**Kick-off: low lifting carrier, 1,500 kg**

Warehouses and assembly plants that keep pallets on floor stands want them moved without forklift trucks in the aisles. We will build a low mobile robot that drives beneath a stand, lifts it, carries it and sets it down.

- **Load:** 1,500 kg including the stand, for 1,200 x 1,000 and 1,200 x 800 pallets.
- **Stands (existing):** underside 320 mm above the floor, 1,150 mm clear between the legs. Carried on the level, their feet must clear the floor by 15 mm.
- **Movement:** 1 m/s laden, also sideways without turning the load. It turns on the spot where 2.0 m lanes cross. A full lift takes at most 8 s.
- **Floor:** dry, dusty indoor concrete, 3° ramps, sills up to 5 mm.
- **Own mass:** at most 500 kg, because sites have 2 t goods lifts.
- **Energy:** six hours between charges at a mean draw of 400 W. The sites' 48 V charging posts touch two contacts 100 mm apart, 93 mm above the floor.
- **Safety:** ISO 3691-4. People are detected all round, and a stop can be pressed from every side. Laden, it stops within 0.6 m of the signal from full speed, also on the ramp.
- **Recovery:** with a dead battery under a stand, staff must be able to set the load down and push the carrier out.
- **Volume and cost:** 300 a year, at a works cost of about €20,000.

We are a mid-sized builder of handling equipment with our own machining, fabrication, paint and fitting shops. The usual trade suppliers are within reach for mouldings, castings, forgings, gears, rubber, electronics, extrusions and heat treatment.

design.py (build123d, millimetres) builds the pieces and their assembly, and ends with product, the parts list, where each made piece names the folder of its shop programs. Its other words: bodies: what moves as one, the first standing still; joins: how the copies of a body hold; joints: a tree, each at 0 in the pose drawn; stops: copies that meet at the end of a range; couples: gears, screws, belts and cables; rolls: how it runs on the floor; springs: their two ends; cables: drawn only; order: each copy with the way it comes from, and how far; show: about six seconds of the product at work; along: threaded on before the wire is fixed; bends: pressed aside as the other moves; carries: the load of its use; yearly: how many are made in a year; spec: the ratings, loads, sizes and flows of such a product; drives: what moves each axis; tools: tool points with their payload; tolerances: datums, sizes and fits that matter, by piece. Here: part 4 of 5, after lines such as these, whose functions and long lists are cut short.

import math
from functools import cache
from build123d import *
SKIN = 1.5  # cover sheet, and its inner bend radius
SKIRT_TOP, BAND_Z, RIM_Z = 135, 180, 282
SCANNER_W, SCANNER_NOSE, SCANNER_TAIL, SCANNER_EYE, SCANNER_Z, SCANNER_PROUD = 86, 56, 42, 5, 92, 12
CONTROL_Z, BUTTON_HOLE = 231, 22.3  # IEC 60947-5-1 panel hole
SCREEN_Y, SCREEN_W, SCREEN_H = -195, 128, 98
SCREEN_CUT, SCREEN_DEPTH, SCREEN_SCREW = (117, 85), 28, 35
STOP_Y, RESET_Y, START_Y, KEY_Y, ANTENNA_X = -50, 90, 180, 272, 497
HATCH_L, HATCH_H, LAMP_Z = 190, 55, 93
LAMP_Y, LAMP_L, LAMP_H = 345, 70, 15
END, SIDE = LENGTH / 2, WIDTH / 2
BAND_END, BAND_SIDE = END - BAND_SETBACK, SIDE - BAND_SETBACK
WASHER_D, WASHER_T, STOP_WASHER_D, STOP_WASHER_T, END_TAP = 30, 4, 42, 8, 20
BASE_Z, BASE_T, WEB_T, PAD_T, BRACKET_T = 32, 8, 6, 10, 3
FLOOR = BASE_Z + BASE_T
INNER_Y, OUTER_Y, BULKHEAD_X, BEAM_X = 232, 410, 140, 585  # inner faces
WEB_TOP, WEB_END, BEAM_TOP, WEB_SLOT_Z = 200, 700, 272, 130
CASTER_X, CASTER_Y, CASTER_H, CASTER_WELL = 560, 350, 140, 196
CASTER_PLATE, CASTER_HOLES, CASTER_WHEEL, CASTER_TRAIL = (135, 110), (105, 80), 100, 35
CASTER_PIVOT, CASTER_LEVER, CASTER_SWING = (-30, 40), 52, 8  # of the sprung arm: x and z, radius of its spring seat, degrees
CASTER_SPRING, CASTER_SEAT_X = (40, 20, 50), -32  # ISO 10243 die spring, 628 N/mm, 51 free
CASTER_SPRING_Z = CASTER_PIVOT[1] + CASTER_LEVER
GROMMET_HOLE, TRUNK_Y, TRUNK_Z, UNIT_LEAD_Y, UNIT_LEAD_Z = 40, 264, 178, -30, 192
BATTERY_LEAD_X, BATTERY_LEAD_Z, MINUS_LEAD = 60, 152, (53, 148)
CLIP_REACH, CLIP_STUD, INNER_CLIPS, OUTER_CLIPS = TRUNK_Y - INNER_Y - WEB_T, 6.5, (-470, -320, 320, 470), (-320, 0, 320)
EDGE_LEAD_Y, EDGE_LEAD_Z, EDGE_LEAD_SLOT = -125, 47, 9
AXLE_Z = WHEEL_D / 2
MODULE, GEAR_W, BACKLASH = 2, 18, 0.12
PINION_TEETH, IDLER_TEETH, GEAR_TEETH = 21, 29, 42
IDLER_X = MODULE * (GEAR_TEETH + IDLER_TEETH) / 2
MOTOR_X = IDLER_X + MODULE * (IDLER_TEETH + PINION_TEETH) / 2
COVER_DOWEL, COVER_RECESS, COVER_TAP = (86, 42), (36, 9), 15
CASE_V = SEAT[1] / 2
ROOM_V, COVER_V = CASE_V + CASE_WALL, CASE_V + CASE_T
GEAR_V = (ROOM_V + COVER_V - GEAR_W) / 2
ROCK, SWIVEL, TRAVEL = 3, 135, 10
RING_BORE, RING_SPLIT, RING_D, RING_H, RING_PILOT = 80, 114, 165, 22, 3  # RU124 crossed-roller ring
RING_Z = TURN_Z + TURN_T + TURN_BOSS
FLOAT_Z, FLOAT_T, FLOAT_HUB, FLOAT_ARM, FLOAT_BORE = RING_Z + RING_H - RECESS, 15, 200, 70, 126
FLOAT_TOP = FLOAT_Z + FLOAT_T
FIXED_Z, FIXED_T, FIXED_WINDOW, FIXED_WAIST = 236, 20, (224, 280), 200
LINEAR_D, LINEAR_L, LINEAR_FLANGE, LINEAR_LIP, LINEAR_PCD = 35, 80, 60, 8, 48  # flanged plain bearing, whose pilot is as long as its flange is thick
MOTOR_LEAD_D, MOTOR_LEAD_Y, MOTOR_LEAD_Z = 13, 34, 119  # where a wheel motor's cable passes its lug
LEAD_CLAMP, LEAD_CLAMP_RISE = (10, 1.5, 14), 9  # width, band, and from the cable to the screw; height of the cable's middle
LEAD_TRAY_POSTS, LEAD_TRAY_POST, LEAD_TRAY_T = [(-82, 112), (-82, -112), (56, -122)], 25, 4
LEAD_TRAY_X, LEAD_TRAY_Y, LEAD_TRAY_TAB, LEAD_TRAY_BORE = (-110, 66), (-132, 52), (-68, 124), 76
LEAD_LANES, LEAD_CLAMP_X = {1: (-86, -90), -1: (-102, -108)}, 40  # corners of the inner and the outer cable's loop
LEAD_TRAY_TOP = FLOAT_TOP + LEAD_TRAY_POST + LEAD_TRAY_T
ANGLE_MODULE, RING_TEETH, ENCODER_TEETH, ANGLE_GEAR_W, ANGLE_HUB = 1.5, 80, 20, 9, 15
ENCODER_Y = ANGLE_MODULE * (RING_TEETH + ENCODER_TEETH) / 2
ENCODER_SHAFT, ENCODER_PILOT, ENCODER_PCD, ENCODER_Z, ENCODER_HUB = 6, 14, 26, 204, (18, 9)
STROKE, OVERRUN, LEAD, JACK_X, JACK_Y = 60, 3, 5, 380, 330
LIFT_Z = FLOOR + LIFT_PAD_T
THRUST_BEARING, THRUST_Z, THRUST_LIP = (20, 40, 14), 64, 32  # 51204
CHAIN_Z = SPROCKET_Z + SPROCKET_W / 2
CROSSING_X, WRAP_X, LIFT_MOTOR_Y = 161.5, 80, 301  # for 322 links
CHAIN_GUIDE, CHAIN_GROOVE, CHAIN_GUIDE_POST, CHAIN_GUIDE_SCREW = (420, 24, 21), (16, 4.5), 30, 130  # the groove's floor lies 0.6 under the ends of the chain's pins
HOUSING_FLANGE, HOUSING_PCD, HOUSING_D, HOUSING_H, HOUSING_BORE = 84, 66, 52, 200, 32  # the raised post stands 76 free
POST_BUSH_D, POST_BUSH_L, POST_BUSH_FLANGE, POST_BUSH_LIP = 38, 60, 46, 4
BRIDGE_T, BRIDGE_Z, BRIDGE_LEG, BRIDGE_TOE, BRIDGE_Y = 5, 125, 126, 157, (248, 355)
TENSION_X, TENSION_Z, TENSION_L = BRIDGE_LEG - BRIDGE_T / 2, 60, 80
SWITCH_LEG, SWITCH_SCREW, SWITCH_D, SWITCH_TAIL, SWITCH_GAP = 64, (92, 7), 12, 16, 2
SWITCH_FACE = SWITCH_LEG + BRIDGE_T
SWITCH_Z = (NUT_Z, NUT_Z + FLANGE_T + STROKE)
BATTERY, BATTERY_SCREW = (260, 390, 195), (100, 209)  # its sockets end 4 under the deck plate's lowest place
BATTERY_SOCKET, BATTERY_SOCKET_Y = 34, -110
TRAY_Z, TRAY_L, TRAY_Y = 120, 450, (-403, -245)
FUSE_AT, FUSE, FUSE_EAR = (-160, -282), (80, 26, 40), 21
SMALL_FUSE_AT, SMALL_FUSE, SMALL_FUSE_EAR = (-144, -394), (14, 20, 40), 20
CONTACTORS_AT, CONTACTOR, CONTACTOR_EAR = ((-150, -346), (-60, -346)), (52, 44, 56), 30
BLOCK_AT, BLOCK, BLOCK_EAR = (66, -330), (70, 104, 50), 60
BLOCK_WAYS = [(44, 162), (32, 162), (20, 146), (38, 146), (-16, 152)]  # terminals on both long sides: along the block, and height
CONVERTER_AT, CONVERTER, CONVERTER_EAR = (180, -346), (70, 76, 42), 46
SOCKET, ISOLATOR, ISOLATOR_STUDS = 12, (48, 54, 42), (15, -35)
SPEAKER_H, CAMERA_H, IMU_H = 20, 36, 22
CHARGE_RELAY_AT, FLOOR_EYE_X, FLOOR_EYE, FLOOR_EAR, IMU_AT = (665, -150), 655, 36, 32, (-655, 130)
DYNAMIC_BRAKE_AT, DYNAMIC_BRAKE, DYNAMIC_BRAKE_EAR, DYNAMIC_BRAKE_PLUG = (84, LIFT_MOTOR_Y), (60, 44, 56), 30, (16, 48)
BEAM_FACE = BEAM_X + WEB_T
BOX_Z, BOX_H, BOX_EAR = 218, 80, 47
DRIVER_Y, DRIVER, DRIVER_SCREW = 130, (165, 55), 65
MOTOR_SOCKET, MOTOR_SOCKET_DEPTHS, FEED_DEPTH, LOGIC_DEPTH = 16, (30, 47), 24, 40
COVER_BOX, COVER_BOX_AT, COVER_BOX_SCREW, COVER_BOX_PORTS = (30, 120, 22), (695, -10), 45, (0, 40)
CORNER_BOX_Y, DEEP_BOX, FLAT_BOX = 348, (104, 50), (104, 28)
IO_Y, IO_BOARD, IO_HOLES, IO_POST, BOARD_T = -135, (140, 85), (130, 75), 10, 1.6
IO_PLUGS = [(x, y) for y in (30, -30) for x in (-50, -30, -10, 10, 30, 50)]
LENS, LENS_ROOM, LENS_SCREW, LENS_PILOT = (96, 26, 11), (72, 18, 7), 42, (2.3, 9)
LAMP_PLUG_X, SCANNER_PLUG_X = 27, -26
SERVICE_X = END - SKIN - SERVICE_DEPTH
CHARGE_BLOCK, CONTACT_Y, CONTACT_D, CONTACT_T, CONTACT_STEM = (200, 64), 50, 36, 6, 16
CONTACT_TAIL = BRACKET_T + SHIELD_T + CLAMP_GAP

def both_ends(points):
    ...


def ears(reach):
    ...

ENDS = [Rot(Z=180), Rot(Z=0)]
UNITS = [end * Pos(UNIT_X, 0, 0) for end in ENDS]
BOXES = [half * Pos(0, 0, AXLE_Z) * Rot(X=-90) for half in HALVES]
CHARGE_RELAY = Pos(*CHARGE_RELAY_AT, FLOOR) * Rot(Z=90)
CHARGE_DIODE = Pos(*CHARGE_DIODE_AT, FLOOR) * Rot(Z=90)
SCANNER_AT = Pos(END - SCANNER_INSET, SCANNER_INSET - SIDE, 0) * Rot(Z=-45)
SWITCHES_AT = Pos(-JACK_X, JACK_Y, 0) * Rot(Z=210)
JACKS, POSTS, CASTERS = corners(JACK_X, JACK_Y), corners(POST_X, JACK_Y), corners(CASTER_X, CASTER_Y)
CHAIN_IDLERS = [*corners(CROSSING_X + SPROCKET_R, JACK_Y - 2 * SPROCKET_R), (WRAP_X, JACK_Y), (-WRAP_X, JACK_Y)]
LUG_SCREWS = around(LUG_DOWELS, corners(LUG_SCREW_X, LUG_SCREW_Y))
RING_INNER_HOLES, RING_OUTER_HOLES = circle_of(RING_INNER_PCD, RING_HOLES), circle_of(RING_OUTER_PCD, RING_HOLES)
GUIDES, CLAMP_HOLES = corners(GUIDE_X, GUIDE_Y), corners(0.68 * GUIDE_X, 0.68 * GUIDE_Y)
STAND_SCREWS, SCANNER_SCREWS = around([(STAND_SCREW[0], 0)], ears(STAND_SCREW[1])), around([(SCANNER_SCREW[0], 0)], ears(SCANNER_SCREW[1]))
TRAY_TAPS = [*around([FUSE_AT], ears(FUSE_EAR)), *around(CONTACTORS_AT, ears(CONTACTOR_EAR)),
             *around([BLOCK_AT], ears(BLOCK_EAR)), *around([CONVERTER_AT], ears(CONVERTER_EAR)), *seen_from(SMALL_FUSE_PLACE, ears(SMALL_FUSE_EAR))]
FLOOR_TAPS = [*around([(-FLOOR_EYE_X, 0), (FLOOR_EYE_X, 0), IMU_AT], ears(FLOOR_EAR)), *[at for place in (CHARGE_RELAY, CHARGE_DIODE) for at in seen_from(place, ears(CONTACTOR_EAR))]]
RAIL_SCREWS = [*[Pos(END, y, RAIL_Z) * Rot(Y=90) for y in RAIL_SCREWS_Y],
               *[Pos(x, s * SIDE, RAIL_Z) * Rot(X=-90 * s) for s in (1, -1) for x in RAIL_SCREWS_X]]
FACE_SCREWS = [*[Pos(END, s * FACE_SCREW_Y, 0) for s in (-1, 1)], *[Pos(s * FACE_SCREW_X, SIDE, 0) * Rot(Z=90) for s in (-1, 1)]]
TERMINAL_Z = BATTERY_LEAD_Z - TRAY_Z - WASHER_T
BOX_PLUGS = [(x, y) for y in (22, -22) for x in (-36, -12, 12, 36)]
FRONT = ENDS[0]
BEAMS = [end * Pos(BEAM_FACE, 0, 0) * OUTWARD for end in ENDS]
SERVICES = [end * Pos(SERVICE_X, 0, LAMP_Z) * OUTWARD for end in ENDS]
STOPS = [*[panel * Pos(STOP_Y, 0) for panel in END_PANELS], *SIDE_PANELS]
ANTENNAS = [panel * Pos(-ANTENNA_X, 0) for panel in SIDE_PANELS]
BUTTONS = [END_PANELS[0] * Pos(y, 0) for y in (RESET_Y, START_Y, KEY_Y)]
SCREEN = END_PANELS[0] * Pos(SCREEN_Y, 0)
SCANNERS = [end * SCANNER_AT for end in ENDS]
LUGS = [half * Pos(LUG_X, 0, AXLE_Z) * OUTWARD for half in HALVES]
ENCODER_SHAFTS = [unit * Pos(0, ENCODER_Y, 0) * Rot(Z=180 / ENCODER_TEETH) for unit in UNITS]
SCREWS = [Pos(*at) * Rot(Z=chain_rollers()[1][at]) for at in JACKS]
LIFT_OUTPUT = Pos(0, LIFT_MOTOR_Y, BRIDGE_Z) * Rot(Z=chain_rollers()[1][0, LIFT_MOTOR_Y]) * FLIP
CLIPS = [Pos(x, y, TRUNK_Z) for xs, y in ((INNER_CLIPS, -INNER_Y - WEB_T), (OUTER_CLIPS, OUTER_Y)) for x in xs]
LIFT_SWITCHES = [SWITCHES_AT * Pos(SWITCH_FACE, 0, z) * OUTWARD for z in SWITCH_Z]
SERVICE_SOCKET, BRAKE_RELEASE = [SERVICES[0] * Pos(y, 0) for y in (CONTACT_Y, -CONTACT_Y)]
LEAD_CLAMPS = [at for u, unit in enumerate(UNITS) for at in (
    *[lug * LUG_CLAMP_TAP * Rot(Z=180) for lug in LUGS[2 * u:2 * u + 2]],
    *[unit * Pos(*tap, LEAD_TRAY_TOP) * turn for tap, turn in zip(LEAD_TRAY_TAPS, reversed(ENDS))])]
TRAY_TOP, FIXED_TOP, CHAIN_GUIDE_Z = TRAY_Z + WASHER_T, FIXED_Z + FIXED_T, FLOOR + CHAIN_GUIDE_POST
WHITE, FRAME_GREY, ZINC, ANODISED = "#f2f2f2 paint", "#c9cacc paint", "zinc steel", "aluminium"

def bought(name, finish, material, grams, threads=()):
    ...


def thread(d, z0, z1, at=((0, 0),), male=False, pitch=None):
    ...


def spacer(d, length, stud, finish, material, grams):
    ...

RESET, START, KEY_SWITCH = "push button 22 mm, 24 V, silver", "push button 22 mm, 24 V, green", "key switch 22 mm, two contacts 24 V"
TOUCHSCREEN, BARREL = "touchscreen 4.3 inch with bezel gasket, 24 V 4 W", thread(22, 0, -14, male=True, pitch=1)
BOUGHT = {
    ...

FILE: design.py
    "Cover box": bought("junction box with plug-in ports, 24 V 4 A", "#34373b plastic", "PA6", 110, thread(4, 0, 9, ears(COVER_BOX_SCREW))),
    "Battery": bought("battery pack LiFePO4 48 V 63 Ah with protection board, thermistors, CAN and two fused charge inputs, which wake it", "#1f4f8f paint", "steel", 35000),
    "Tray post": spacer(6, TRAY_Z - FLOOR, BASE_T, ZINC, "steel", 52),
    "Cable tray post": spacer(6, LEAD_TRAY_POST, BASE_T, ZINC, "steel", 15),
    "Chain guide post": spacer(6, CHAIN_GUIDE_POST, BASE_T, ZINC, "steel", 18),
    "Board post": spacer(3, IO_POST, WEB_T, "brass", "brass", 2),
    "Main fuse": bought("fuse 125 A 58 V in its holder", "#b8281e plastic", "PA6", 120),
    "Converter fuse": bought("fuse 7.5 A 58 V in its holder", "#b8281e plastic", "PA6", 20),
    "Contactor": bought("DC contactor 48 V 150 A with feedback contact, coil 24 V", "black plastic", "PA6", 350),
    "Charge diode": bought("ideal-diode module 100 V 60 A", ANODISED, "aluminium", 160),
    "Distribution block": bought("fused distribution block 48 V 160 A", "#8a8d90 plastic", "PA6", 450),
    "Converter": bought("isolated DC-DC converter 48 V to 24 V, 150 W, with remote on/off", ANODISED, "aluminium", 420),
    "Isolator": bought("battery isolator switch 48 V 150 A", "#b8281e plastic", "PA6", 220, thread(22, -BRACKET_T, 12, male=True, pitch=1)),
    "Service socket": bought("touch-proof panel socket 22 mm, 4 poles: charger 58 V 16 A, rescue supply 24 V", "black plastic", "PA6", 25, BARREL),
    "Brake release": bought("selector switch 22 mm, 24 V 6 A: wheels free, off, lower; spring return from both sides, two positively opening monitor contacts", "#202020 plastic", "PA6", 35, BARREL),
    "Wheel driver": bought("two-axis servo driver 48 V, 2 x 20 A, 60 A peak, with precharge, brake outputs, brake release input, safe torque off and safe speed",
                           "#2f5d9e paint", "aluminium", 1100),
    "Lift driver": bought("servo driver 48 V 10 A, 30 A peak, with brake output, dynamic brake output, brake release input and safe torque off", "#2f5d9e paint", "aluminium", 400),
    "Dynamic brake": bought("dynamic brake module: normally closed three-pole relay 20 A, coil 24 V, and three resistors 1 ohm 25 W", ANODISED, "aluminium", 240),
    "Safety controller": bought("two-channel safety controller 24 V 5 W with CANopen Safety", "#e8c020 plastic", "PC", 350),
    "Computer": bought("fanless navigation and motion computer 24 V 25 W", "#34373b paint", "aluminium", 700),
    "Network switch": bought("Ethernet switch with Wi-Fi client and two RP-SMA sockets, 24 V 6 W", "#8a8d90 paint", "aluminium", 300),
    "Speaker": bought("voice annunciator 24 V 3 W", "black plastic", "ABS", 90),
    "Floor camera": bought("floor code camera with ring light 24 V 3 W", "#34373b paint", "aluminium", 160),
    "Inertial sensor": bought("inertial sensor 24 V 1 W, CAN", "#c8501e paint", "aluminium", 70),
    "Scanner": bought("safety laser scanner 275 degrees, 8 switched field sets, 24 V 4 W", "#141414 plastic", "aluminium", 670, thread(5, 0, 9, SCANNER_SCREWS)),
    "Bumper": bought("rubber safety edge 22 x 10, 24 V, made to length", "#1c1c1c rubber", "rubber EPDM", 500),
    "Hatch magnet": bought("ferrite pot magnet 13 mm, 10 N, on an M5 post", "nickel", "steel", 25, thread(5, 0, COVER_TAP)),
    "Stop button": bought("emergency stop button 22 mm, head 40 mm, two contacts 24 V", "#d01018 plastic", "PA6", 45, BARREL),
    "Antenna": bought("Wi-Fi puck antenna, 22 mm panel mount, with 50 ohm coaxial lead and RP-SMA plug", "#f6f6f6 plastic", "ABS", 35, BARREL),
    "Reset button": bought(RESET, "#c4c4c4 plastic", "zinc", 35, BARREL),
    "Reset cap": bought(RESET, "#d8d8d8 plastic", "PC", 5),
    "Start button": bought(START, "#c4c4c4 plastic", "zinc", 35, BARREL),
    "Start cap": bought(START, "#18c88c plastic", "PC", 5),
    "Key switch": bought(KEY_SWITCH, "#202020 plastic", "PA6", 30, BARREL),
    "Key barrel": bought(KEY_SWITCH, "#d8d8d8 plastic", "brass", 8),
    **{name: bought("panel nut M22x1", "nickel", "brass", 9, thread(22, 0, -5, pitch=1)) for name in ("Panel nut", "Isolator nut", "Service nut")},
    "Screen": bought(TOUCHSCREEN, "#1c1c1e plastic", "ABS", 230, thread(4, -SCREEN_DEPTH, 8 - SCREEN_DEPTH, both_ends([(SCREEN_SCREW, 0)]))),
    "Screen glass": bought(TOUCHSCREEN, "#46484c plastic", "glass", 15),
    "Rim screw": bought("flanged button head screw ISO 7380-2 M5 x 8", "#f4f4f4 paint", "steel", 2, thread(5, 0, -8, male=True)),
    "Face screw": {"bought": "ISO7380 M5x8", "finish": "blackened steel"}}

# ---------------------------------------------------------------- what moves, and how it goes together
def of(k, *kinds):
    """The copies in the k-th of several like groups; a kind is a name, or (name, copies in each group)."""
    kinds = [(kind, 1) if isinstance(kind, str) else kind for kind in kinds]
    return [f"{name}-{k * count + n + 1}" for name, count in kinds for n in range(count)]


def one(k, name):
    return f"{name}-{k + 1}"


def way(place, direction=(0, 0, 1)):
    return [round(v, 6) for v in (place * Pos(*direction)).position - place.position]


def point(place, x=0, y=0, z=0):
    return [round(v, 4) for v in (place * Pos(x, y, z)).position]


UP, DOWN, ACROSS = [0, 0, 1], [0, 0, -1], [0, 1, 0]
END_NAMES = ["front", "rear"]
STOP_POST = ["Stop post", "Buffer", "Buffer washer", "Buffer screw"]
LEAD_CLAMP_PAIR = [("Cable clamp", 2), ("Cable clamp screw", 2)]
WHEEL_NAMES = ["front left", "front right", "rear right", "rear left"]


def put(copies, source=UP, travel=300):
    return {"put": [copies] if isinstance(copies, str) else copies, "from": list(source), "travel": travel}


def group(name, first, steps, source=UP, travel=300):
    return [{"group": name, "steps": [{"put": [first] if isinstance(first, str) else first}, *steps]}, put("@" + name, source, travel)]


def hinge(name, on, at, axis, **more):
    return {"name": name, "type": "hinge", "on": on, "moves": name, "at": at, "axis": axis, **more}


def gearbox_steps(g):
    out, back, radial = way(BOXES[g]), way(BOXES[g], DOWN), way(BOXES[g], (1, 0, 0))
    return [
        put(of(g, ("Case dowel", 2)), out, 30), put(one(g, "Gear case"), out, 60), put(of(g, ("Case screw", 4)), out, 60),
        put(one(g, "Idler pin"), out, 60),
        *group(f"gearmotor {g + 1}", of(g, "Drive gearmotor", "Drive output"), [put(one(g, "Pinion key"), radial, 20)], back, 260),
        put(of(g, ("Reducer screw", 4)), out, 60),
        *[put(one(g, name), out, 60) for name in ("Pinion", "Pinion washer", "Pinion screw")],
        *group(f"idler {g + 1}", one(g, "Idler gear"), [put(of(g, "Idler bearing inner", "Idler bearing outer"), out, 30)], out, 60),
        put(one(g, "Idler spacer"), out, 60),
        # Each inner ring is pressed onto the bare shaft by a sleeve on that ring; the shaft then slides into the case, and the cover with its rollers over the shaft
        *group(f"shaft {g + 1}", one(g, "Wheel shaft"), [
            put(one(g, "Gear key"), radial, 20), *[put(one(g, name), out, 100) for name in ("Wheel gear", "Roller bearing inner", "Seal sleeve")],
            put(of(g, "Wheel bearing inner", "Wheel bearing outer"), back, 30)], out, 60),
        put(one(g, "Cover dowel"), out, 30),
        *group(f"cover {g + 1}", one(g, "Gear cover"), [put(one(g, "Roller bearing outer"), back, 30), put(one(g, "Lip seal"), out, 30)], out, 80),
        put(of(g, ("Cover screw", 6)), out, 60), put(one(g, "Wheel key"), radial, 20),
        *group(f"wheel {g + 1}", one(g, "Wheel hub"), [{"put": [one(g, "Tyre")], "in_place": "poured"}], out, 60),  # moulded onto the hub, which stands in the mould
        put(one(g, "Wheel washer"), out, 40), put(one(g, "Wheel screw"), out, 60)]


def unit_steps(u):
    clamp = lambda n: [put(one(4 * u + n, name), way(LEAD_CLAMPS[4 * u + n]), 40) for name in ("Cable clamp", "Cable clamp screw")]
    lugs = [step for n in (2 * u, 2 * u + 1) for step in group(f"lug {n + 1}", one(n, "Lug"), [
        put(one(n, "Rocker bush"), way(LUGS[n], DOWN), 30), *clamp(n % 2)], way(LUGS[n]), 40)]
    return group(f"{END_NAMES[u]} drive unit", one(u, "Motor seat"), [
        put(one(u, "Rocking pin"), (1, 0, 0), 130), *lugs, *gearbox_steps(2 * u), *gearbox_steps(2 * u + 1),
        put(of(u, ("Lug dowel", 2))), put(one(u, "Turning plate")), put(of(u, ("Lug screw", len(LUG_SCREWS)))),
        *group(f"suspension {u + 1}", one(u, "Floating plate"), [
            put(of(u, "Slewing ring inner", "Slewing ring outer"), DOWN, 30), put(of(u, ("Outer ring screw", len(RING_OUTER_HOLES))), DOWN, 40),
            put(of(u, ("Linear bearing", 4)), DOWN, 60), put(of(u, ("Linear bearing screw", 16)), DOWN, 90), put(of(u, ("Spring", 4))),
            *group(f"fixed plate {u + 1}", one(u, "Fixed plate"), [
                put(of(u, ("Load spring", 4)), DOWN, 20), put(of(u, ("Spring shaft", 4)), DOWN, 20), put(of(u, ("Spring shaft screw", 4)), UP, 40)]),
            put(of(u, ("Droop washer", 4)), DOWN, 20), put(of(u, ("Droop screw", 4)), DOWN, 30)]),
        put(one(u, "Swivel gear")), put(one(u, "Stop arm")), put(of(u, ("Inner ring screw", len(RING_INNER_HOLES)))),
        *[put(of(u, (name, 2))) for name in STOP_POST],
        *group(f"encoder {u + 1}", one(u, "Encoder bracket"), [
            put(of(u, "Encoder", "Encoder shaft"), UP, 40), put(of(u, ("Encoder screw", 3)), DOWN, 40),
            put(one(u, "Encoder pinion"), DOWN, 40), put(one(u, "Encoder pin"), way(ENCODER_SHAFTS[u], (1, 0, 0)), 30)]),
        put(of(u, ("Encoder bracket screw", 2))),
        put(of(u, ("Cable tray post", 3))), put(one(u, "Cable tray")), put(of(u, ("Cable tray screw", 3))), *clamp(2), *clamp(3)])


def jack_steps(j):
    return group(f"jack {j + 1}", one(j, "Thrust housing"), [
        put(of(j, "Jack bearing inner", "Jack bearing outer"), DOWN, 40), put(of(j, "Thrust bearing seat", "Thrust bearing race"), UP, 40),
        *group(f"screw {j + 1}", of(j, "Ball screw", "Ball nut"), [
            put(one(j, "Stop washer"), UP, 20), put(of(j, ("Stop screw", 2)), UP, 40), put(one(j, "Nut cushion"), UP, 130), put(one(j, "Lift column"), UP, 120),
            put(of(j, ("Nut screw", 4)), DOWN, 120), put(one(j, "Sprocket key"), way(SCREWS[j], (1, 0, 0)), 20), put(one(j, "Sprocket"), DOWN, 90),
            put(one(j + 4, "Jack shim"), DOWN, 60), put(of(j + 4, "Jack bearing inner", "Jack bearing outer"), DOWN, 60), put(one(j, "Jack shim"), DOWN, 60)], UP, 60),
        put(one(j, "Jack washer"), DOWN, 20), put(one(j, "Jack screw"), DOWN, 40)])


def lower_cover_steps(e):
    """It drops in behind the bumper, and so lifts out again with the bumper left on."""
    inward = way(ENDS[e], (-1, 0, 0))
    lamps = [step for n in (2 * e, 2 * e + 1) for step in group(f"lamp {n + 1}", one(n, "Lens"), [
        put(one(n, "Lamp board"), inward, 20), put(of(n, ("Lamp screw", 2)), inward, 20)], inward, 20)]
    return [*group(f"{END_NAMES[e]} lower cover", one(e, "Skirt"), [
                put(one(e, "Ledge"), UP, 40), put(one(e, "Liner"), UP, 60), *lamps, put(one(e, "Lead grommet"), inward, 20)]),
            *[put(one(4 * e + n, "Face screw"), way(ENDS[e] * at, (1, 0, 0)), 30) for n, at in enumerate(FACE_SCREWS)]]


def fitting_steps(copies, place, nut):
    return [put(copies, way(place), 60), put(one(nut, "Panel nut"), way(place, DOWN), 40)]


def all_of(*kinds):
    return of(0, *kinds)


order = [
    {"put": ["Base plate-1"]}, put(all_of(("Lift pad", 4))), put(all_of(("Inner web", 2))), put(all_of(("Bulkhead", 2))), put(all_of(("Outer web", 2))), put(all_of(("Caster pad", 4))),
    put(all_of(("End beam", 2))), put(all_of(("Drive pad", 4))), put(all_of(("Skirt bracket", 8), ("Rim bracket", 4))),
    *[put(of(e, ("Grommet", 3)), way(BEAMS[e]), 20) for e in (0, 1)], put(["Grommet-7", "Grommet-8"], (0, -1, 0), 20),
    {"put": all_of(("Cable clip", len(CLIPS))), "path": [[0, -40, 0], [0, 0, 300]]},
    *[put(of(c, "Caster plate", "Caster fork", "Caster arm", "Caster spring", "Caster wheels"), DOWN, 140) for c in range(4)],
    *[step for c in range(4) for step in (
        put(of(c, ("Caster screw", 4))[1:3], DOWN, 140),
        {**put(of(c, ("Caster screw", 4))[::3], DOWN, 140), "aside": {one(c, "Caster wheels"): [-2 * CASTER_TRAIL, 0, 0]}})],
    put(all_of(("Unit dowel", 4))), *unit_steps(0), *unit_steps(1), put(all_of(("Unit screw", 8))),
    *[step for j in range(4) for step in jack_steps(j)], put(all_of(("Thrust housing screw", 16))),
    # Each bush is pressed in on the bench, with the housing's flange on the anvil
    *[step for j in range(4) for step in group(f"guide {j + 1}", one(j, "Guide housing"), [put(one(j, "Post bush"), UP, 80)])],
    put(all_of(("Guide housing screw", 16))), put(all_of(("Guide post", 4))),
    *[step for n in range(6) for step in group(f"chain idler {n + 1}", one(n, "Idler post"), [put(of(n, "Chain idler hub", "Chain idler"), UP, 30)],
                                                [0, math.copysign(1, CHAIN_IDLERS[n][1]), 0] if n < 4 else UP, 60 if n < 4 else 300)],
    put(all_of(("Idler washer", 6))), put(all_of(("Idler screw", 6))),
    *[put(all_of(kind)) for kind in (("Chain guide post", 6), ("Chain guide", 3), ("Chain guide screw", 6))],
    *group("lift motor", "Motor bridge-1", [
        put(all_of(("Bridge washer", 4))), put(["Lift gearmotor-1", "Lift output-1"], UP, 60), put(all_of(("Lift motor screw", 4)), DOWN, 40),
        put("Dynamic brake-1", UP, 60), put(all_of(("Dynamic brake screw", 2)), UP, 80),
        put("Sprocket key-5", way(LIFT_OUTPUT, (1, 0, 0)), 20), *[put(name, DOWN, 60) for name in ("Sprocket-5", "Sprocket washer-1", "Sprocket screw-1")]]),
    {"put": ["Chain-1"], "in_place": "wound"},  # threaded open with all four nuts level, and closed by a connecting link with its clip on top
    *[step for n in (0, 1) for step in group(f"tensioner {n + 1}", one(n, "Tension screw"), [put(one(n, "Tension nut"), (0, -1, 0), TENSION_L)], ACROSS, TENSION_L)],
    put(all_of(("Bridge screw", 4))),
    *group("lift switches", "Switch bracket-1", [
        put(all_of(("Lift switch", 2)), way(LIFT_SWITCHES[0]), 70),
        put(["Switch nut-1", "Switch nut-3"], way(LIFT_SWITCHES[0]), 30), put(["Switch nut-2", "Switch nut-4"], way(LIFT_SWITCHES[0], DOWN), 30)]),
    put(all_of(("Switch bracket screw", 2))),
    put(all_of(("Tray post", 4))),
    *group("power tray", "Power tray-1", [
        put(all_of("Main fuse", "Converter fuse", ("Contactor", 2), "Distribution block", "Converter"), UP, 40), put(all_of(("Switchgear screw", len(TRAY_TAPS))), UP, 80)]),
    put(all_of(("Tray screw", 4))), put(["Speaker-1", "Floor camera-1", "Inertial sensor-1", "Contactor-3", "Charge diode-1"]), put(all_of(("Floor device screw", len(FLOOR_TAPS)))),
    *[step for e, boxes in enumerate((["Safety controller-1", "Lift driver-1"], ["Computer-1", "Network switch-1"])) for step in (
        put(of(e, "Wheel driver", ("Board post", 4)) + boxes, way(BEAMS[e]), 100), put(of(e, "IO board", ("Beam device screw", 8)), way(BEAMS[e]), 100),
        put(of(e, ("Board screw", 4)), way(BEAMS[e]), 100),
        *group(f"{END_NAMES[e]} scanner", one(e, "Scanner stand"), [put(one(e, "Scanner"), UP, 20), put(of(e, ("Scanner screw", 2)), DOWN, 60)]))],
    put(all_of(("Stand screw", 4))),
    *group("isolator", "Service bracket-1", [
        put("Isolator-1", way(SERVICES[0], DOWN), 50), put(all_of("Isolator nut", "Service socket", "Brake release", ("Hatch magnet", 2)), way(SERVICES[0]), 50),
        put(all_of(("Service screw", 2), ("Service nut", 2)), way(SERVICES[0], DOWN), 40)]),
    *group("charge contacts", "Charge block-1", [
        put(all_of(("Charge contact", 2)), way(SERVICES[1]), 40),
        *[put(copies, way(SERVICES[1], DOWN), 40) for copies in (
            "Service bracket-2", "Contact shield-1", all_of(("Shield screw", 2)), all_of(("Contact washer", 2)), all_of(("Contact screw", 2)))]]),
    put(all_of(("Service bracket screw", 4))), put("Battery-1"), put(all_of(("Battery screw", 4))),
    *[step for e in (0, 1) for step in (
        put(one(e, "Bumper rail"), way(BEAMS[e]), 750), *[put(one(len(RAIL_SCREWS) * e + n, "Rail screw"), way(ENDS[e] * at), 20) for n, at in enumerate(RAIL_SCREWS)],
        put(one(e, "Bumper"), way(BEAMS[e]), 750))],
    *lower_cover_steps(0), *lower_cover_steps(1), put("Hatch-1", way(SERVICES[0]), 20),
    *group("upper cover", "Rim-1", [
        *[put(copies, DOWN, 120) for copies in (all_of(("Corner cap", 4)), all_of(("Side panel", 2), "Control panel", "Rear panel"), all_of(("Soffit", 2)))],
        *[put(one(e, "Cover box"), way(BEAMS[e], DOWN), 60) for e in (0, 1)], put(all_of(("Cover box screw", 4)), DOWN, 30),
        *[step for n, place in enumerate(STOPS) for step in fitting_steps(one(n, "Stop button"), place, n)],
        *[step for n, place in enumerate(ANTENNAS) for step in fitting_steps(one(n, "Antenna"), place, 4 + n)],
        *[step for n, names in enumerate((("Reset button", "Reset cap"), ("Start button", "Start cap"), ("Key switch", "Key barrel")))
          for step in fitting_steps(all_of(*names), BUTTONS[n], 6 + n)],
        put(["Screen-1", "Screen glass-1"], way(SCREEN), 50), put("Screen clamp-1", way(SCREEN, DOWN), 50), put(all_of(("Screen screw", 2)), way(SCREEN, DOWN), 30)]),
    put(all_of(("Rim screw", 4))),
    *group("deck", "Deck plate-1", [put(all_of((name, count)), DOWN, 100) for name, count in (("Deck pad", 4), ("Cross rib", 2), ("Long rib", 2))]
           + [put(name, DOWN, 100) for name in all_of(("Apron", 2))]),
    put(all_of(("Column screw", 16), ("Post screw", 4))), put("Mat-1")]

bodies = {"frame": ["Base plate-1"],
          "lift": all_of("Deck plate", "Mat", ("Long rib", 2), ("Cross rib", 2), ("Apron", 2), ("Deck pad", 4), ("Column screw", 16), ("Post screw", 4),
                         ("Guide post", 4), ("Lift column", 4), ("Nut cushion", 4), ("Ball nut", 4), ("Nut screw", 16)),
          "lift motor": ["Lift output-1", "Sprocket-5", "Sprocket key-5", "Sprocket washer-1", "Sprocket screw-1"]}
joints = [{"name": "lift", "type": "slide", "on": "frame", "moves": "lift", "at": [*POSTS[0], LIFT_Z + HOUSING_H - POST_BUSH_L / 2], "axis": UP, "range": [-OVERRUN, STROKE + OVERRUN]},
          hinge("lift motor", "frame", [0, LIFT_MOTOR_Y, CHAIN_Z], UP)]
stops = [{"joint": "lift", "at": -OVERRUN, "between": ["Guide post-1", "Lift pad-1"]}, {"joint": "lift", "at": STROKE + OVERRUN, "between": ["Ball nut-1", "Stop washer-1"]}]
couples, springs, bends, joins = [], [], [], []

for u, end in enumerate(END_NAMES):
    float_, swivel, rocker, encoder = (f"{end} {name}" for name in ("suspension", "swivel", "rocker", "encoder"))
    bodies[float_] = of(u, "Floating plate", "Slewing ring outer", ("Outer ring screw", len(RING_OUTER_HOLES)), *[(name, 2) for name in STOP_POST],
                        "Encoder bracket", ("Encoder bracket screw", 2), "Encoder", ("Encoder screw", 3), ("Linear bearing", 4), ("Linear bearing screw", 16),
                        ("Cable tray post", 3), "Cable tray", ("Cable tray screw", 3)) + of(2 * u + 1, *LEAD_CLAMP_PAIR)
    bodies[swivel] = of(u, "Turning plate", ("Lug", 2), ("Rocker bush", 2), ("Lug dowel", 2), ("Lug screw", len(LUG_SCREWS)), "Slewing ring inner", "Swivel gear", "Stop arm",
                        ("Inner ring screw", len(RING_INNER_HOLES))) + of(2 * u, *LEAD_CLAMP_PAIR)
    bodies[encoder] = of(u, "Encoder shaft", "Encoder pinion", "Encoder pin")
    bodies[rocker] = of(u, "Motor seat", "Rocking pin", ("Case dowel", 4), ("Gear case", 2), ("Case screw", 8), ("Drive gearmotor", 2), ("Reducer screw", 8),
                        ("Idler pin", 2), ("Idler bearing inner", 2), ("Idler spacer", 2), ("Wheel bearing outer", 2), ("Roller bearing outer", 2),
                        ("Cover dowel", 2), ("Gear cover", 2), ("Lip seal", 2), ("Cover screw", 12))
    joints += [{"name": float_, "type": "slide", "on": "frame", "moves": float_, "at": point(UNITS[u], *GUIDES[0], FLOAT_Z - LINEAR_L / 2), "axis": UP, "range": [-TRAVEL, TRAVEL]},
               hinge(swivel, float_, point(UNITS[u], z=RING_Z + RING_H / 2), UP, range=[-SWIVEL, SWIVEL]),
               hinge(encoder, float_, point(ENCODER_SHAFTS[u], z=ENCODER_Z), UP),
               hinge(rocker, swivel, point(UNITS[u], z=AXLE_Z), way(UNITS[u], (1, 0, 0)), range=[-ROCK, ROCK])]
    # No motor turns the swivel: the two wheels of its unit steer it, and their brakes hold it.
    stops += [{"joint": float_, "at": TRAVEL, "between": [one(u, "Floating plate"), one(4 * u, "Spring shaft")]},
              {"joint": float_, "at": -TRAVEL, "between": of(4 * u, "Linear bearing", "Droop washer")}]
    stops += [{"joint": joint, "at": s * angle, "between": [one(u, a), one(2 * u + n, b)]} for n, s in enumerate((1, -1))
              for joint, angle, a, b in ((swivel, SWIVEL, "Stop arm", "Buffer"), (rocker, ROCK, "Turning plate", "Gear cover"))]
    couples.append({"follows": encoder, "drive": swivel, "ratio": -RING_TEETH / ENCODER_TEETH, "between": of(u, "Encoder pinion", "Swivel gear")})
    springs += [{"copy": one(4 * u + n, "Spring"), "from": ["frame", point(UNITS[u], *at, FIXED_Z)], "to": [float_, point(UNITS[u], *at, FLOAT_TOP)]} for n, at in enumerate(GUIDES)]
    bends += [[name, one(u, "Floating plate")] for name in of(u, ("Load spring", 4))]
    joins += [[*of(u, "Rocking pin", "Motor seat"), "press"], *[[name, one(u, "Turning plate"), "press"] for name in of(u, ("Lug dowel", 2))],
              *[[name, one(u, "Motor seat"), "press"] for name in of(u, ("Case dowel", 4))], *[[name, one(u, "Fixed plate"), "press"] for name in of(u, ("Spring shaft", 4))],
              [*of(u, "Encoder pin", "Encoder shaft"), "press"]]

for g, name in enumerate(WHEEL_NAMES):
    wheel, idler, motor, rocker = f"{name} wheel", f"{name} idler", f"{name} motor", f"{END_NAMES[g // 2]} rocker"
    bodies[wheel] = of(g, "Wheel shaft", "Gear key", "Wheel gear", "Wheel bearing inner", "Roller bearing inner", "Seal sleeve",
                       "Wheel key", "Wheel hub", "Tyre", "Wheel washer", "Wheel screw")
    bodies[idler] = of(g, "Idler gear", "Idler bearing outer")
    bodies[motor] = of(g, "Drive output", "Pinion key", "Pinion", "Pinion washer", "Pinion screw")
    joints += [hinge(body, rocker, point(BOXES[g], x, 0, v), ACROSS) for body, x, v in ((wheel, 0, COVER_V), (idler, IDLER_X, GEAR_V + GEAR_W / 2), (motor, MOTOR_X, CASE_V))]
    couples += [{"follows": idler, "drive": wheel, "ratio": -GEAR_TEETH / IDLER_TEETH, "between": of(g, "Idler gear", "Wheel gear")},
                {"follows": motor, "drive": idler, "ratio": -IDLER_TEETH / PINION_TEETH, "between": of(g, "Pinion", "Idler gear")}]
    joins += [[*of(g, a, b), "press"] for a, b in (("Idler pin", "Gear case"), ("Cover dowel", "Gear case"), ("Wheel gear", "Wheel shaft"), ("Idler bearing outer", "Idler gear"),
                                                   ("Lip seal", "Gear cover"), ("Rocker bush", "Lug"), ("Unit dowel", "Drive pad"), ("Pinion", "Drive output"))]
    joins += [[ring, one(g, "Wheel shaft"), "press"] for ring in of(g, "Wheel bearing inner", "Roller bearing inner", "Seal sleeve")] + [[*of(g, "Tyre", "Wheel hub"), "overmould"]]

for j in range(4):
    screw, fork, arm, wheels = f"lift screw {j + 1}", *[f"caster {j + 1} {name}" for name in ("swivel", "arm", "wheels")]
    caster = Pos(*CASTERS[j])
    bodies[screw] = of(j, "Ball screw", "Sprocket", "Sprocket key", "Thrust bearing race", "Jack washer", "Jack screw", "Stop washer", ("Stop screw", 2))
    bodies[screw] += [name for n in (j, j + 4) for name in of(n, "Jack bearing inner", "Jack shim")]
    bodies[fork], bodies[arm], bodies[wheels] = of(j, "Caster fork", "Caster spring"), of(j, "Caster arm"), of(j, "Caster wheels")
    joints += [hinge(screw, "frame", [*JACKS[j], THRUST_Z], UP), hinge(fork, "frame", point(caster, z=CASTER_H - PAD_T), UP),
               hinge(arm, fork, point(caster, CASTER_PIVOT[0], 0, CASTER_PIVOT[1]), [0, -1, 0], range=[0, CASTER_SWING]),
               hinge(wheels, arm, point(caster, CASTER_TRAIL, 0, CASTER_WHEEL / 2), ACROSS)]
    stops += [{"joint": arm, "at": angle, "between": of(j, "Caster arm", "Caster fork")} for angle in (0, CASTER_SWING)]
    springs.append({"copy": one(j, "Caster spring"), "from": [fork, point(caster, CASTER_SEAT_X - CASTER_SPRING[2], 0, CASTER_SPRING_Z)],
                    "to": [arm, point(caster, CASTER_SEAT_X, 0, CASTER_SPRING_Z)]})
    couples.append({"follows": screw, "drive": "lift", "ratio": -360 / LEAD, "between": of(j, "Ball screw", "Ball nut"), "unit": True})
    joins += [[*of(j, "Post bush", "Guide housing"), "press"], [*of(j, "Jack bearing outer", "Thrust housing"), "press"], [one(j, "Lens"), one(j // 2, "Skirt"), "glue"]]

couples.append({"follows": "lift motor", "drive": "lift screw 1", "between": ["Sprocket-5", "Sprocket-1"], "belt": "Chain-1", "crossed": True})
for n, at in enumerate(CHAIN_IDLERS):
    idler = f"chain idler {n + 1}"
    bodies[idler] = of(n, "Chain idler")
    joints.append(hinge(idler, "frame", [*at, CHAIN_Z], UP))
    couples.append({"follows": idler, "drive": f"lift screw {n % 4 + 1}", "between": [one(n, "Chain idler"), one(n % 4, "Sprocket")], "belt": "Chain-1", "crossed": n < 4})

# MAG fillet welds on frame and deck; TIG seams on the covers, ground flush and their outer corners broken
welds = [(name, "Base plate-1") for name in all_of(("Inner web", 2), ("Outer web", 2), ("Bulkhead", 2), ("Skirt bracket", 8), ("Lift pad", 4))]
welds += [(one(a, name), one(b, web)) for a in (0, 1) for b in (0, 1)
          for name, web in (("Bulkhead", "Inner web"), ("End beam", "Inner web"), ("End beam", "Outer web"), ("Long rib", "Cross rib"))]
welds += [(one(c, "Caster pad"), one(n, name)) for c, (x, y) in enumerate(CASTERS) for n, name in ((y < 0, "Inner web"), (y < 0, "Outer web"), (x > 0, "End beam"))]
welds += [(one(n, "Drive pad"), one(web, "Inner web")) for n, web in enumerate((1, 0, 0, 1))] + [(one(n, "Rim bracket"), one(n // 2, "End beam")) for n in range(4)]
welds += [(name, "Deck plate-1") for name in all_of(("Long rib", 2), ("Cross rib", 2), ("Apron", 2), ("Deck pad", 4))]
welds += [(one(j, "Deck pad"), one(y < 0, "Long rib")) for j, (_, y) in enumerate(JACKS)]
welds += [(name, one(a, "Apron")) for a in (0, 1) for name in (one(1 - a, "Long rib"), *all_of(("Cross rib", 2)))] + [all_of(("Apron", 2))]
welds += [of(e, "Ledge", name) for e in (0, 1) for name in ("Skirt", "Liner")]
welds += [(name, "Rim-1") for name in all_of(("Corner cap", 4), ("Side panel", 2), "Control panel", "Rear panel")]
welds += [(one(c, "Corner cap"), one(x > 0, "Soffit")) for c, (x, _) in enumerate(CASTERS)] + [("Control panel-1", "Soffit-1"), ("Rear panel-1", "Soffit-2")]
welds += [(one(a, "Side panel"), one(b, "Soffit")) for a in (0, 1) for b in (0, 1)]
joins += [[a, b, "weld"] for a, b in welds]
joins += [[one(n, "Grommet"), wall, "press"] for n, wall in enumerate(["End beam-1"] * 3 + ["End beam-2"] * 3 + ["Inner web-2"] * 2)]
joins += [[*of(e, "Lead grommet", "Skirt"), "glue"] for e in (0, 1)] + [[name, "Charge block-1", "press"] for name in all_of(("Charge contact", 2))]
joins += [[one(n, "Cable clip"), "Inner web-2" if n < len(INNER_CLIPS) else "Outer web-1", "snap"] for n in range(len(CLIPS))]
joins += [["Mat-1", "Deck plate-1", "glue"], *[[*of(e, "Bumper", "Bumper rail"), "glue"] for e in (0, 1)], *[["Hatch-1", name, "magnet"] for name in all_of(("Hatch magnet", 2))]]


# ---------------------------------------------------------------- cables
RED, BLACK, ORANGE, GREY, YELLOW, GREEN = "#b8281e rubber", "black rubber", "#e07818 rubber", "#77797c rubber", "#e8c020 rubber", "#2e8b46 rubber"
BEND, SLOT, MAIN, FEED, MOTOR, BUS, THIN, COAX = 3.1, 9.5, 9, 7, 9, 5, 4, 5  # bend radius in diameters, pitch in a grommet, diameters
CORRIDOR_Y, CHANNEL_Y, BARREL_X = OUTER_Y - CLIP_REACH, BAND_SIDE - 18, BAND_END - 24
# What is tied to the frame stays inside the covers' opening, so that they lift off over it: two lanes cross each bay.
NEAR_LANE, FAR_LANE, TOP_LANE, LOOP_Z = 661, 669, 259, 272


def cable(d, finish, points, carried_by=()):
    """Runs round the corners given. carried_by names the bodies of its first corners; the rest is tied to the frame."""
    points, r = [Vector(*p) for p in points], BEND * d
    ways = [(b - a).normalized() for a, b in zip(points, points[1:])]
    stations = [(0, points[0], ways[0])]
    for k, (a, b) in enumerate(zip(ways, ways[1:]), 1):
        half = math.radians(a.get_angle(b)) / 2
        crown = [(k, points[k] + (b - a).normalized() * r * (1 / math.cos(half) - 1), (a + b).normalized())] * (half > 0.4)
        stations += [(k, points[k] - a * r * math.tan(half), a), *crown, (k, points[k] + b * r * math.tan(half), b)]
    stations.append((len(ways), points[-1], ways[-1]))
    return {"d": d, "finish": finish, "through": [[carried_by[k] if k < len(carried_by) else "frame", [round(v, 2) for v in at], [round(v, 4) for v in heading]]
                                                  for k, at, heading in stations]}


def on(place, *points):
    return [point(place, *p) for p in points]


def out_of(socket, x):
    """From a socket on an end beam straight out to a lane."""
    return [socket, (x, *socket[1:])]


def into(socket, x):
    return out_of(socket, x)[::-1]


def down_from(socket, x, z):
    return [*out_of(socket, x), (x, socket[1], z)]


def scanner_plug(place, z):
    return on(place, *[(SCANNER_PLUG_X, SCANNER_W / 2 + SOCKET + lead, z) for lead in (0, 21)])


def io(column, row):
    y, z = IO_PLUGS[column + 6 * row]
    return BEAM_FACE + IO_POST + BOARD_T + 6, IO_Y + y, BOX_Z + z


def box_socket(side, column, row):
    """On the deep box (side 1) or the flat one of an end beam."""
    y, z = BOX_PLUGS[column + 4 * row]
    return BEAM_FACE + (DEEP_BOX if side > 0 else FLAT_BOX)[1] + 4, side * CORNER_BOX_Y + y, BOX_Z + z


def trunk(side, across, up, *xs):
    """Points in one lane of the grommets."""
    return [(x, side * TRUNK_Y + across * SLOT, TRUNK_Z + up * SLOT) for x in xs]


def corridor(across, up):
    """Round the outside of the lift, from the rear to the front."""
    return [(x, y + across * SLOT, TRUNK_Z + up * SLOT) for x, y in ((540, TRUNK_Y), (450, CORRIDOR_Y), (-450, CORRIDOR_Y), (-540, TRUNK_Y))]


def terminal(at, size, side):
    return at[0] + side * (size[0] + SOCKET) / 2, at[1], BATTERY_LEAD_Z


def block_terminal(side, n):
    return [(BLOCK_AT[0] + side * (BLOCK[0] + SOCKET + lead) / 2, BLOCK_AT[1] + BLOCK_WAYS[n][0], BLOCK_WAYS[n][1]) for lead in (0, 24)]


def to_isolator(side):
    return on(SERVICES[0], *[(x, side * ISOLATOR_STUDS[0], ISOLATOR_STUDS[1]) for x in (90, (ISOLATOR[0] + SOCKET) / 2)])


def coil(at, x):
    return [(at[0] + x, at[1], TRAY_TOP + CONTACTOR[2] + rise) for rise in (6, 24)]


def driver_socket(side, up, depth):
    return BEAM_FACE + depth, DRIVER_Y + side * (DRIVER[0] + SOCKET) / 2, BOX_Z + up


def motor_cable(e, s, depth):
    """From a gearmotor's plug through the clamp on its lug and up the bore of the swivel. Its loop, which takes the twist, slides on the tray up to the second clamp."""
    (x, y), high, lane = LEAD_LANES[s], LEAD_TRAY_TOP + LEAD_CLAMP_RISE, UNIT_LEAD_Y + s * (MOTOR_LEAD_D + 1) / 2
    below = [*[(u, -MOTOR_LEAD_Y, MOTOR_LEAD_Z + rise) for u, rise in ((MOTOR_X - 13, 3), (96, 3), (74, 0), (40, 0))], (-5, -8, MOTOR_LEAD_Z)]
    above = [(-5 * s, -8 * s, high), (x, -8 * s, high), (x, y, high), (LEAD_TRAY_X[1], y, high)]
    in_unit = on(UNITS[e], *[(s * u, s * v, z) for u, v, z in below], *above)
    in_bay = on(ENDS[e], (BEAM_X - 33 - 3 * s, lane, UNIT_LEAD_Z), (BEAM_FACE + depth, lane, UNIT_LEAD_Z), driver_socket(-1, UNIT_LEAD_Z - BOX_Z, depth))
    return cable(MOTOR_LEAD_D, ORANGE, in_unit + in_bay, [f"{END_NAMES[e]} {name}" for name in ["rocker"] * 2 + ["swivel"] * 3 + ["suspension"] * 4])


def cover_port(side, n, reach):
    """Out of an end of the cover's box."""
    x, y = COVER_BOX_AT
    return [(x + 10 * n, y + side * ((COVER_BOX[1] + SOCKET) / 2 + out), BAND_Z + SKIN + COVER_BOX[2] / 2) for out in (0, reach)]


def service_loop(n, reach):
    """Lies slack in the upper cover, so that this can be propped 300 mm up while its plug is pulled."""
    port = cover_port(1, n, reach)
    return [*port, (*port[1][:2], LOOP_Z)]


def from_barrel(y):
    return out_of((BARREL_X, y, CONTROL_Z), BARREL_X - 13)


def button_lead(y, port):
    """From a button on the end panel into the top of the cover's box."""
    x, to, z = COVER_BOX_AT[0], COVER_BOX_AT[1] + COVER_BOX_PORTS[port], BAND_Z + SKIN + COVER_BOX[2] + SOCKET / 2
    return [*from_barrel(y), (BARREL_X - 13, to + math.copysign(18, y - to), CONTROL_Z), (x, to, CONTROL_Z), (x, to, z)]


def end_cables(e):
    """What both ends have alike."""
    lamp_x, plug_z, under = END - SKIN - LENS[2] - BOARD_T - 6, ENCODER_Z + 17, UNIT_LEAD_Z - 12
    encoder = [*on(UNITS[e], (26, ENCODER_Y, plug_z), (60, ENCODER_Y, plug_z)),
               *on(ENDS[e], (520, 40, 200), (545, 5, under), (562, UNIT_LEAD_Y, under), (624, UNIT_LEAD_Y, under), *into(io(5, 1), 624))]
    leads = {
        "upper cover": (FEED, YELLOW, [*service_loop(-1, 290), (685, -40, LOOP_Z), (636, -130, LOOP_Z), *into(io(0, 0), 636)]),
        "side stop": (THIN, YELLOW, [*cover_port(-1, 0, 30), (695, -125, 184), (695, -CHANNEL_Y, 184), (120, -CHANNEL_Y, 184), (50, -CHANNEL_Y, CONTROL_Z), (9, -CHANNEL_Y, CONTROL_Z)]),
        "end stop": (THIN, YELLOW, button_lead(STOP_Y, 0)),
        "wheel driver's logic": (BUS, GREY, [*out_of(io(5, 0), DRIVER_X), (DRIVER_X, 0, BOX_Z + 20), driver_socket(-1, 20, LOGIC_DEPTH)]),
        "near lamp": (THIN, GREY, [*down_from(io(0, 1), 640, 100), (705, -205, LAMP_Z), *into((lamp_x, LAMP_PLUG_X - LAMP_Y, LAMP_Z), 712)]),
        "far lamp": (THIN, GREY, [*down_from(io(2, 1), 630, 126), (630, 205, 126), (690, 250, 100), *into((lamp_x, LAMP_PLUG_X + LAMP_Y, LAMP_Z), 712)]),
        "scanner": (FEED, YELLOW, [*down_from(io(1, 1), 648, 120), (712, -240, 120), *scanner_plug(SCANNER_AT, 120)[::-1]]),
        "safety edge": (THIN, YELLOW, [*down_from(io(3, 1), 650, 112), (728, EDGE_LEAD_Y, 112), *into((END, EDGE_LEAD_Y, EDGE_LEAD_Z), 728)]),
        "speaker or camera": (THIN, GREY, [*down_from(io(4, 1), 645, 108), (FLOOR_EYE_X, 0, 108), (FLOOR_EYE_X, 0, FLOOR + (SPEAKER_H, CAMERA_H)[e] + SOCKET / 2)])}
    return [*[motor_cable(e, s, depth) for s, depth in zip(LEAD_LANES, MOTOR_SOCKET_DEPTHS)], cable(THIN, GREEN, encoder, [f"{END_NAMES[e]} suspension"] * 2),
            *[cable(d, finish, on(ENDS[e], *points)) for d, finish, points in leads.values()]]


def switch_lead(z, up, row, x):
    tail = on(SWITCHES_AT, *[(SWITCH_FACE + SWITCH_TAIL + reach, 0, z) for reach in (0, 12)])
    return THIN, GREEN, [*tail, *trunk(1, -1, up, -485, -x), *trunk(1, 3, up, -x) * (up < 0), *on(FRONT, *into(box_socket(-1, 2, row), x))]


def dynamic_brake_lead(side, y, z):
    """Out of one of its two sockets, to a lane beside the lift motor."""
    x = DYNAMIC_BRAKE_AT[0] + side * DYNAMIC_BRAKE_PLUG[0]
    return [(x, DYNAMIC_BRAKE_AT[1] + (DYNAMIC_BRAKE[1] + SOCKET) / 2, BRIDGE_Z + DYNAMIC_BRAKE_PLUG[1]), (x, y, z)]


def driver_feed(up):
    """Across the rear bay, and round into the far side of its wheel driver."""
    x, y, z = driver_socket(1, up, FEED_DEPTH)
    return [(NEAR_LANE, -200, z), (NEAR_LANE, y + 23, z), (x, y + 23, z), (x, y, z)]

def from_battery(x, z, to_y):
    """From a socket on its top, down its side and through a grommet in the web."""
    beside, high = -BATTERY[1] / 2 - 11, FLOOR + BATTERY[2] + BATTERY_SOCKET / 2 + z - BATTERY_LEAD_Z
    return [(x, BATTERY_SOCKET_Y, high), (x, beside, high), (x, beside, z), (x, to_y, z)]


def behind(fitting, y, z, reach):
    """Out of the back of a fitting behind the hatch."""
    return on(fitting, (y, z, -24), (y, z, -24 - reach))


CONTACT_X, DRIVER_X, FEED_X = SERVICE_X - CONTACT_TAIL - WASHER_T - 4, BEAM_FACE + LOGIC_DEPTH, BEAM_FACE + FEED_DEPTH
FUSE_IN, FUSE_OUT = terminal(FUSE_AT, FUSE, 1), terminal(FUSE_AT, FUSE, -1)
SMALL_FUSE_IN, SMALL_FUSE_OUT = [terminal(SMALL_FUSE_AT, SMALL_FUSE[1:], s) for s in (-1, 1)]
(RELAY_IN, RELAY_LINK), (RELAY_NEXT, RELAY_OUT) = [[terminal(at, CONTACTOR, s) for s in (-1, 1)] for at in CONTACTORS_AT]
CONVERTER_IN, CONVERTER_OUT = terminal(CONVERTER_AT, CONVERTER, -1), terminal(CONVERTER_AT, CONVERTER, 1)
POWER_LEADS = {
    "battery to fuse": (MAIN, RED, [*from_battery(6 - BATTERY_LEAD_X, BATTERY_LEAD_Z, FUSE_IN[1]), FUSE_IN]),
    "fuse to isolator": (MAIN, RED, [*out_of(FUSE_OUT, -225), *trunk(-1, 0, -1, -290, -645), point(FRONT, 645, 150, 120), *to_isolator(-1)]),
    "isolator to contactor 1": (MAIN, RED, [*out_of(RELAY_IN, -208), *trunk(-1, -1, 0, -275, -668), point(FRONT, 658, 150, 128), *to_isolator(1)]),
    "contactor 1 to 2": (MAIN, RED, [RELAY_LINK, RELAY_NEXT]),
    "contactor 2 to block": (MAIN, RED, [RELAY_OUT, block_terminal(-1, 4)[0]]),
    "battery to block": (MAIN, BLACK, from_battery(*MINUS_LEAD, BLOCK_AT[1] + (BLOCK[1] + SOCKET) / 2)),
    "front wheel driver +": (FEED, RED, [*block_terminal(-1, 0), *trunk(-1, 1, 1, -40, -FEED_X), point(FRONT, *driver_socket(1, -28, FEED_DEPTH))]),
    "front wheel driver -": (FEED, BLACK, [*block_terminal(-1, 1), *trunk(-1, 0, 1, -55, -FEED_X), point(FRONT, *driver_socket(1, -8, FEED_DEPTH))]),
    "rear wheel driver +": (FEED, RED, [*block_terminal(1, 0), *trunk(-1, 1, 1, 180, NEAR_LANE), *driver_feed(-28)]),
    "rear wheel driver -": (FEED, BLACK, [*block_terminal(1, 1), *trunk(-1, 0, 1, 190, NEAR_LANE), *driver_feed(-8)]),
    "lift driver": (FEED, BLACK, [*block_terminal(-1, 2), (-60, -290, 172), *trunk(-1, 0, 0, -105, -645), *on(FRONT, (FAR_LANE, 180, 196), *into(box_socket(-1, 3, 1), FAR_LANE))]),
    "lift motor": (MOTOR, ORANGE, [*[(-168, y, BRIDGE_Z + 48) for y in (LIFT_MOTOR_Y + 43, CORRIDOR_Y - 12)], *dynamic_brake_lead(-1, CORRIDOR_Y - 12, BRIDGE_Z + 48)[::-1]]),
    "dynamic brake": (MOTOR, ORANGE, [*dynamic_brake_lead(1, CORRIDOR_Y, TRUNK_Z), *corridor(0, 0)[2:], *trunk(1, 0, 0, -NEAR_LANE), *on(FRONT, *into(box_socket(-1, 1, 1), NEAR_LANE))]),
    "service socket to battery": (FEED, BLACK, [*from_battery(-7 - BATTERY_LEAD_X, BATTERY_LEAD_Z, SLOT - TRUNK_Y), *trunk(-1, 1, -1, -150, -620),
                                                point(FRONT, 640, 140, 142), *behind(SERVICE_SOCKET, 3, 0, 52)[::-1]]),
    "battery to contactor 3": (FEED, RED, [*from_battery(BATTERY_LEAD_X + 4, BATTERY_LEAD_Z + 7, -TRUNK_Y), (120, -TRUNK_Y, BATTERY_LEAD_Z + 7), *trunk(-1, 0, 0, 200, CHARGE_RELAY_AT[0]),
                                           *on(CHARGE_RELAY, (-56, 0, TERMINAL_Z), (-32, 0, TERMINAL_Z))]),
    "contactor 3 to diode": (FEED, RED, [*on(CHARGE_RELAY, (32, 0, TERMINAL_Z), (56, 0, TERMINAL_Z), (56, 0, 78)),
                                         *on(CHARGE_DIODE, (56, 0, 78), (56, 0, TERMINAL_Z), (32, 0, TERMINAL_Z))]),
    "charge contact +": (FEED, RED, [*on(CHARGE_DIODE, (-32, 0, TERMINAL_Z), (-52, 0, TERMINAL_Z)), (CONTACT_X, CONTACT_Y, 60), (CONTACT_X, CONTACT_Y, LAMP_Z - 7)]),
    "charge contact -": (FEED, BLACK, [*block_terminal(1, 3), *trunk(-1, 0, -1, 220, 648), (NEAR_LANE, -190, 146), (666, -100, 127), (CONTACT_X, -CONTACT_Y, 125),
                                       (CONTACT_X, -CONTACT_Y, LAMP_Z + 7)]),
    "to the converter's fuse": (THIN, RED, [(RELAY_IN[0] + 3, RELAY_IN[1] - 6, BATTERY_LEAD_Z), *into(SMALL_FUSE_IN, RELAY_IN[0] + 3)]),
    "converter +": (THIN, RED, [*out_of(SMALL_FUSE_OUT, 118), *into((CONVERTER_IN[0], CONVERTER_IN[1] - 3, BATTERY_LEAD_Z), 118)]),
    "converter -": (THIN, BLACK, out_of((CONVERTER_IN[0], CONVERTER_IN[1] + 3, BATTERY_LEAD_Z), block_terminal(1, 4)[0][0])),
    "24 V rear": (BUS, GREY, [*out_of(CONVERTER_OUT, 236), *trunk(-1, -1, 1, 262, 644), (644, -TRUNK_Y, 232), *into(io(1, 0), 644)]),
    "24 V front": (BUS, GREY, [*[(CONVERTER_OUT[0] - 3, CONVERTER_OUT[1], z) for z in (BATTERY_LEAD_Z + 6, WEB_TOP)], (150, -245, WEB_TOP), (100, -245, TRUNK_Z),
                               *trunk(-1, 1, 0, -230, -630), *on(FRONT, (652, 232, TRUNK_Z), (658, 150, 208), (NEAR_LANE + 2, -110, 208), *into(io(1, 0), 654))])}
SIGNAL_LEADS = {
    "coil of contactor 1": (THIN, YELLOW, [*coil(CONTACTORS_AT[0], -3), *trunk(-1, -1, 1, -260, -668), *on(FRONT, *into(box_socket(1, 0, 1), 668))]),
    "coil of contactor 2": (THIN, YELLOW, [*coil(CONTACTORS_AT[0], 3), *coil(CONTACTORS_AT[1], 0)[::-1]]),
    "coil of contactor 3": (THIN, GREY, [*on(CHARGE_RELAY, (0, 0, CONTACTOR[2] + 6), (0, 0, 78)), (648, -90, 140), (648, 200, 160), (NEAR_LANE, 290, 166),
                                         *into(box_socket(1, 1, 1), NEAR_LANE)]),
    "battery's CAN": (THIN, GREEN, [*from_battery(BATTERY_LEAD_X + 12, BATTERY_LEAD_Z - 4, SLOT - TRUNK_Y), *trunk(-1, 1, 0, 200, 620), (640, -215, 170), (FAR_LANE, -160, 170),
                                    *into(box_socket(1, 0, 1), FAR_LANE)]),
    "front safety link": (FEED, YELLOW, on(FRONT, *out_of(io(2, 0), NEAR_LANE), (NEAR_LANE, 0, 248), *into(box_socket(1, 0, 0), FAR_LANE))),
    "rear safety link": (FEED, YELLOW, [*out_of(io(2, 0), 650), (650, -120, TOP_LANE + 4), (654, TRUNK_Y, TOP_LANE + 4), *trunk(1, 0, 1, 654), *corridor(0, 1), *trunk(1, 0, 1, -650),
                                        *on(FRONT, (650, -TRUNK_Y, TOP_LANE), (FAR_LANE, -100, TOP_LANE), (FAR_LANE, 280, TOP_LANE), *into(box_socket(1, 1, 0), FAR_LANE))]),
    "lift driver's logic": (BUS, GREY, on(FRONT, *out_of(box_socket(1, 2, 0), FAR_LANE), (FAR_LANE, 335, 226), (FAR_LANE, -280, 226), *into(box_socket(-1, 3, 0), FAR_LANE))),
    "reset": (THIN, GREY, on(FRONT, *button_lead(RESET_Y, 1))),
    "start": (THIN, GREY, on(FRONT, *from_barrel(START_Y), (BARREL_X - 13, 150, 212), *cover_port(1, 0, 40)[::-1])),
    "key": (THIN, GREY, on(FRONT, *from_barrel(KEY_Y), (BARREL_X - 13, 245, 212), *cover_port(1, 1, 130)[::-1])),
    "screen": (THIN, GREY, on(FRONT, *cover_port(-1, -1, 16), (674, -120, 198), *into((BAND_END - SCREEN_DEPTH, SCREEN_Y + 30, CONTROL_Z - 31), 674))),
    "brake release, from the board": (THIN, RED, [*on(FRONT, *down_from(io(4, 0), 652, 226), (656, -70, 200)), *behind(BRAKE_RELEASE, -4, 3, 38)[::-1]]),
    "brake release's monitor": (THIN, YELLOW, [*behind(BRAKE_RELEASE, 0, 7, SERVICE_X - 24 - FAR_LANE),
                                               *on(FRONT, (FAR_LANE, -CONTACT_Y, 142), (FAR_LANE, 300, 142), *into(box_socket(1, 1, 1), FAR_LANE))]),
    "brake release, from the socket": (THIN, RED, [*behind(SERVICE_SOCKET, -4, -3, 28), *behind(BRAKE_RELEASE, 4, -3, 28)[::-1]]),
    "brake release of the front wheels": (THIN, GREY, [*behind(BRAKE_RELEASE, 4, 3, 38), *on(FRONT, (656, -46, BOX_Z + 2), (DRIVER_X, 0, BOX_Z + 2), driver_socket(-1, 2, LOGIC_DEPTH))]),
    "brake release of the lift": (THIN, GREY, [*behind(BRAKE_RELEASE, -4, -3, 28), *on(FRONT, (NEAR_LANE, -100, 140), (NEAR_LANE, -210, 214),
                                               (FAR_LANE, -310, 214), (636, -384, 214), *into(box_socket(-1, 0, 0), 636))]),
    "brake release of the rear wheels": (THIN, GREY, [*on(FRONT, *out_of(box_socket(-1, 1, 0), 644), (644, -TRUNK_Y - SLOT, 220)), *trunk(1, 1, 1, -644), *corridor(1, 1)[::-1],
                                                      *trunk(1, 1, 1, DRIVER_X), (DRIVER_X, TRUNK_Y + SLOT, BOX_Z + 14), driver_socket(1, 14, LOGIC_DEPTH)]),
    "lower lift switch": switch_lead(SWITCH_Z[0], -1, 1, 648),
    "upper lift switch": switch_lead(SWITCH_Z[1], 1, 0, 658),
    "inertial sensor": (THIN, GREEN, [(*IMU_AT, FLOOR + IMU_H + SOCKET / 2), (*IMU_AT, 85), *on(FRONT, (625, -200, 152), (630, -340, 154), *into(box_socket(-1, 0, 1), 642))]),
    "computer": (BUS, GREY, [*out_of(io(3, 0), NEAR_LANE), (NEAR_LANE, 0, 248), *into(box_socket(1, 0, 0), NEAR_LANE)]),
    "network switch": (BUS, GREEN, [*out_of(box_socket(1, 1, 0), FAR_LANE), *into(box_socket(-1, 3, 0), FAR_LANE)]),
    "rear scanner's data": (BUS, GREEN, [*scanner_plug(SCANNERS[1], 108), (705, -300, 108), (660, -312, 124), *into(box_socket(-1, 3, 1), 660)]),
    "front scanner's data": (BUS, GREEN, [*scanner_plug(SCANNERS[0], 108), *on(FRONT, (705, -300, 108), (655, -280, 124)), *trunk(1, 0, -1, -640), *corridor(0, -1)[::-1],
                                          *trunk(1, 0, -1, 640), (622, 190, 154), (622, -205, 154), (650, -290, 158), (650, -336, 166), *into(box_socket(-1, 2, 1), 650)]),
    # Each antenna's own coaxial lead runs unbroken to the Wi-Fi client, with a slack loop in the upper cover
    "rear antenna": (COAX, BLACK, [(ANTENNA_X + 9, CHANNEL_Y, CONTROL_Z), (ANTENNA_X + 60, CHANNEL_Y, CONTROL_Z), (695, CHANNEL_Y, 192), (695, 326, 192), (695, 326, LOOP_Z),
                                   (695, -40, LOOP_Z), (NEAR_LANE, -200, LOOP_Z), (NEAR_LANE, -290, LOOP_Z), *into(box_socket(-1, 2, 0), 655)]),
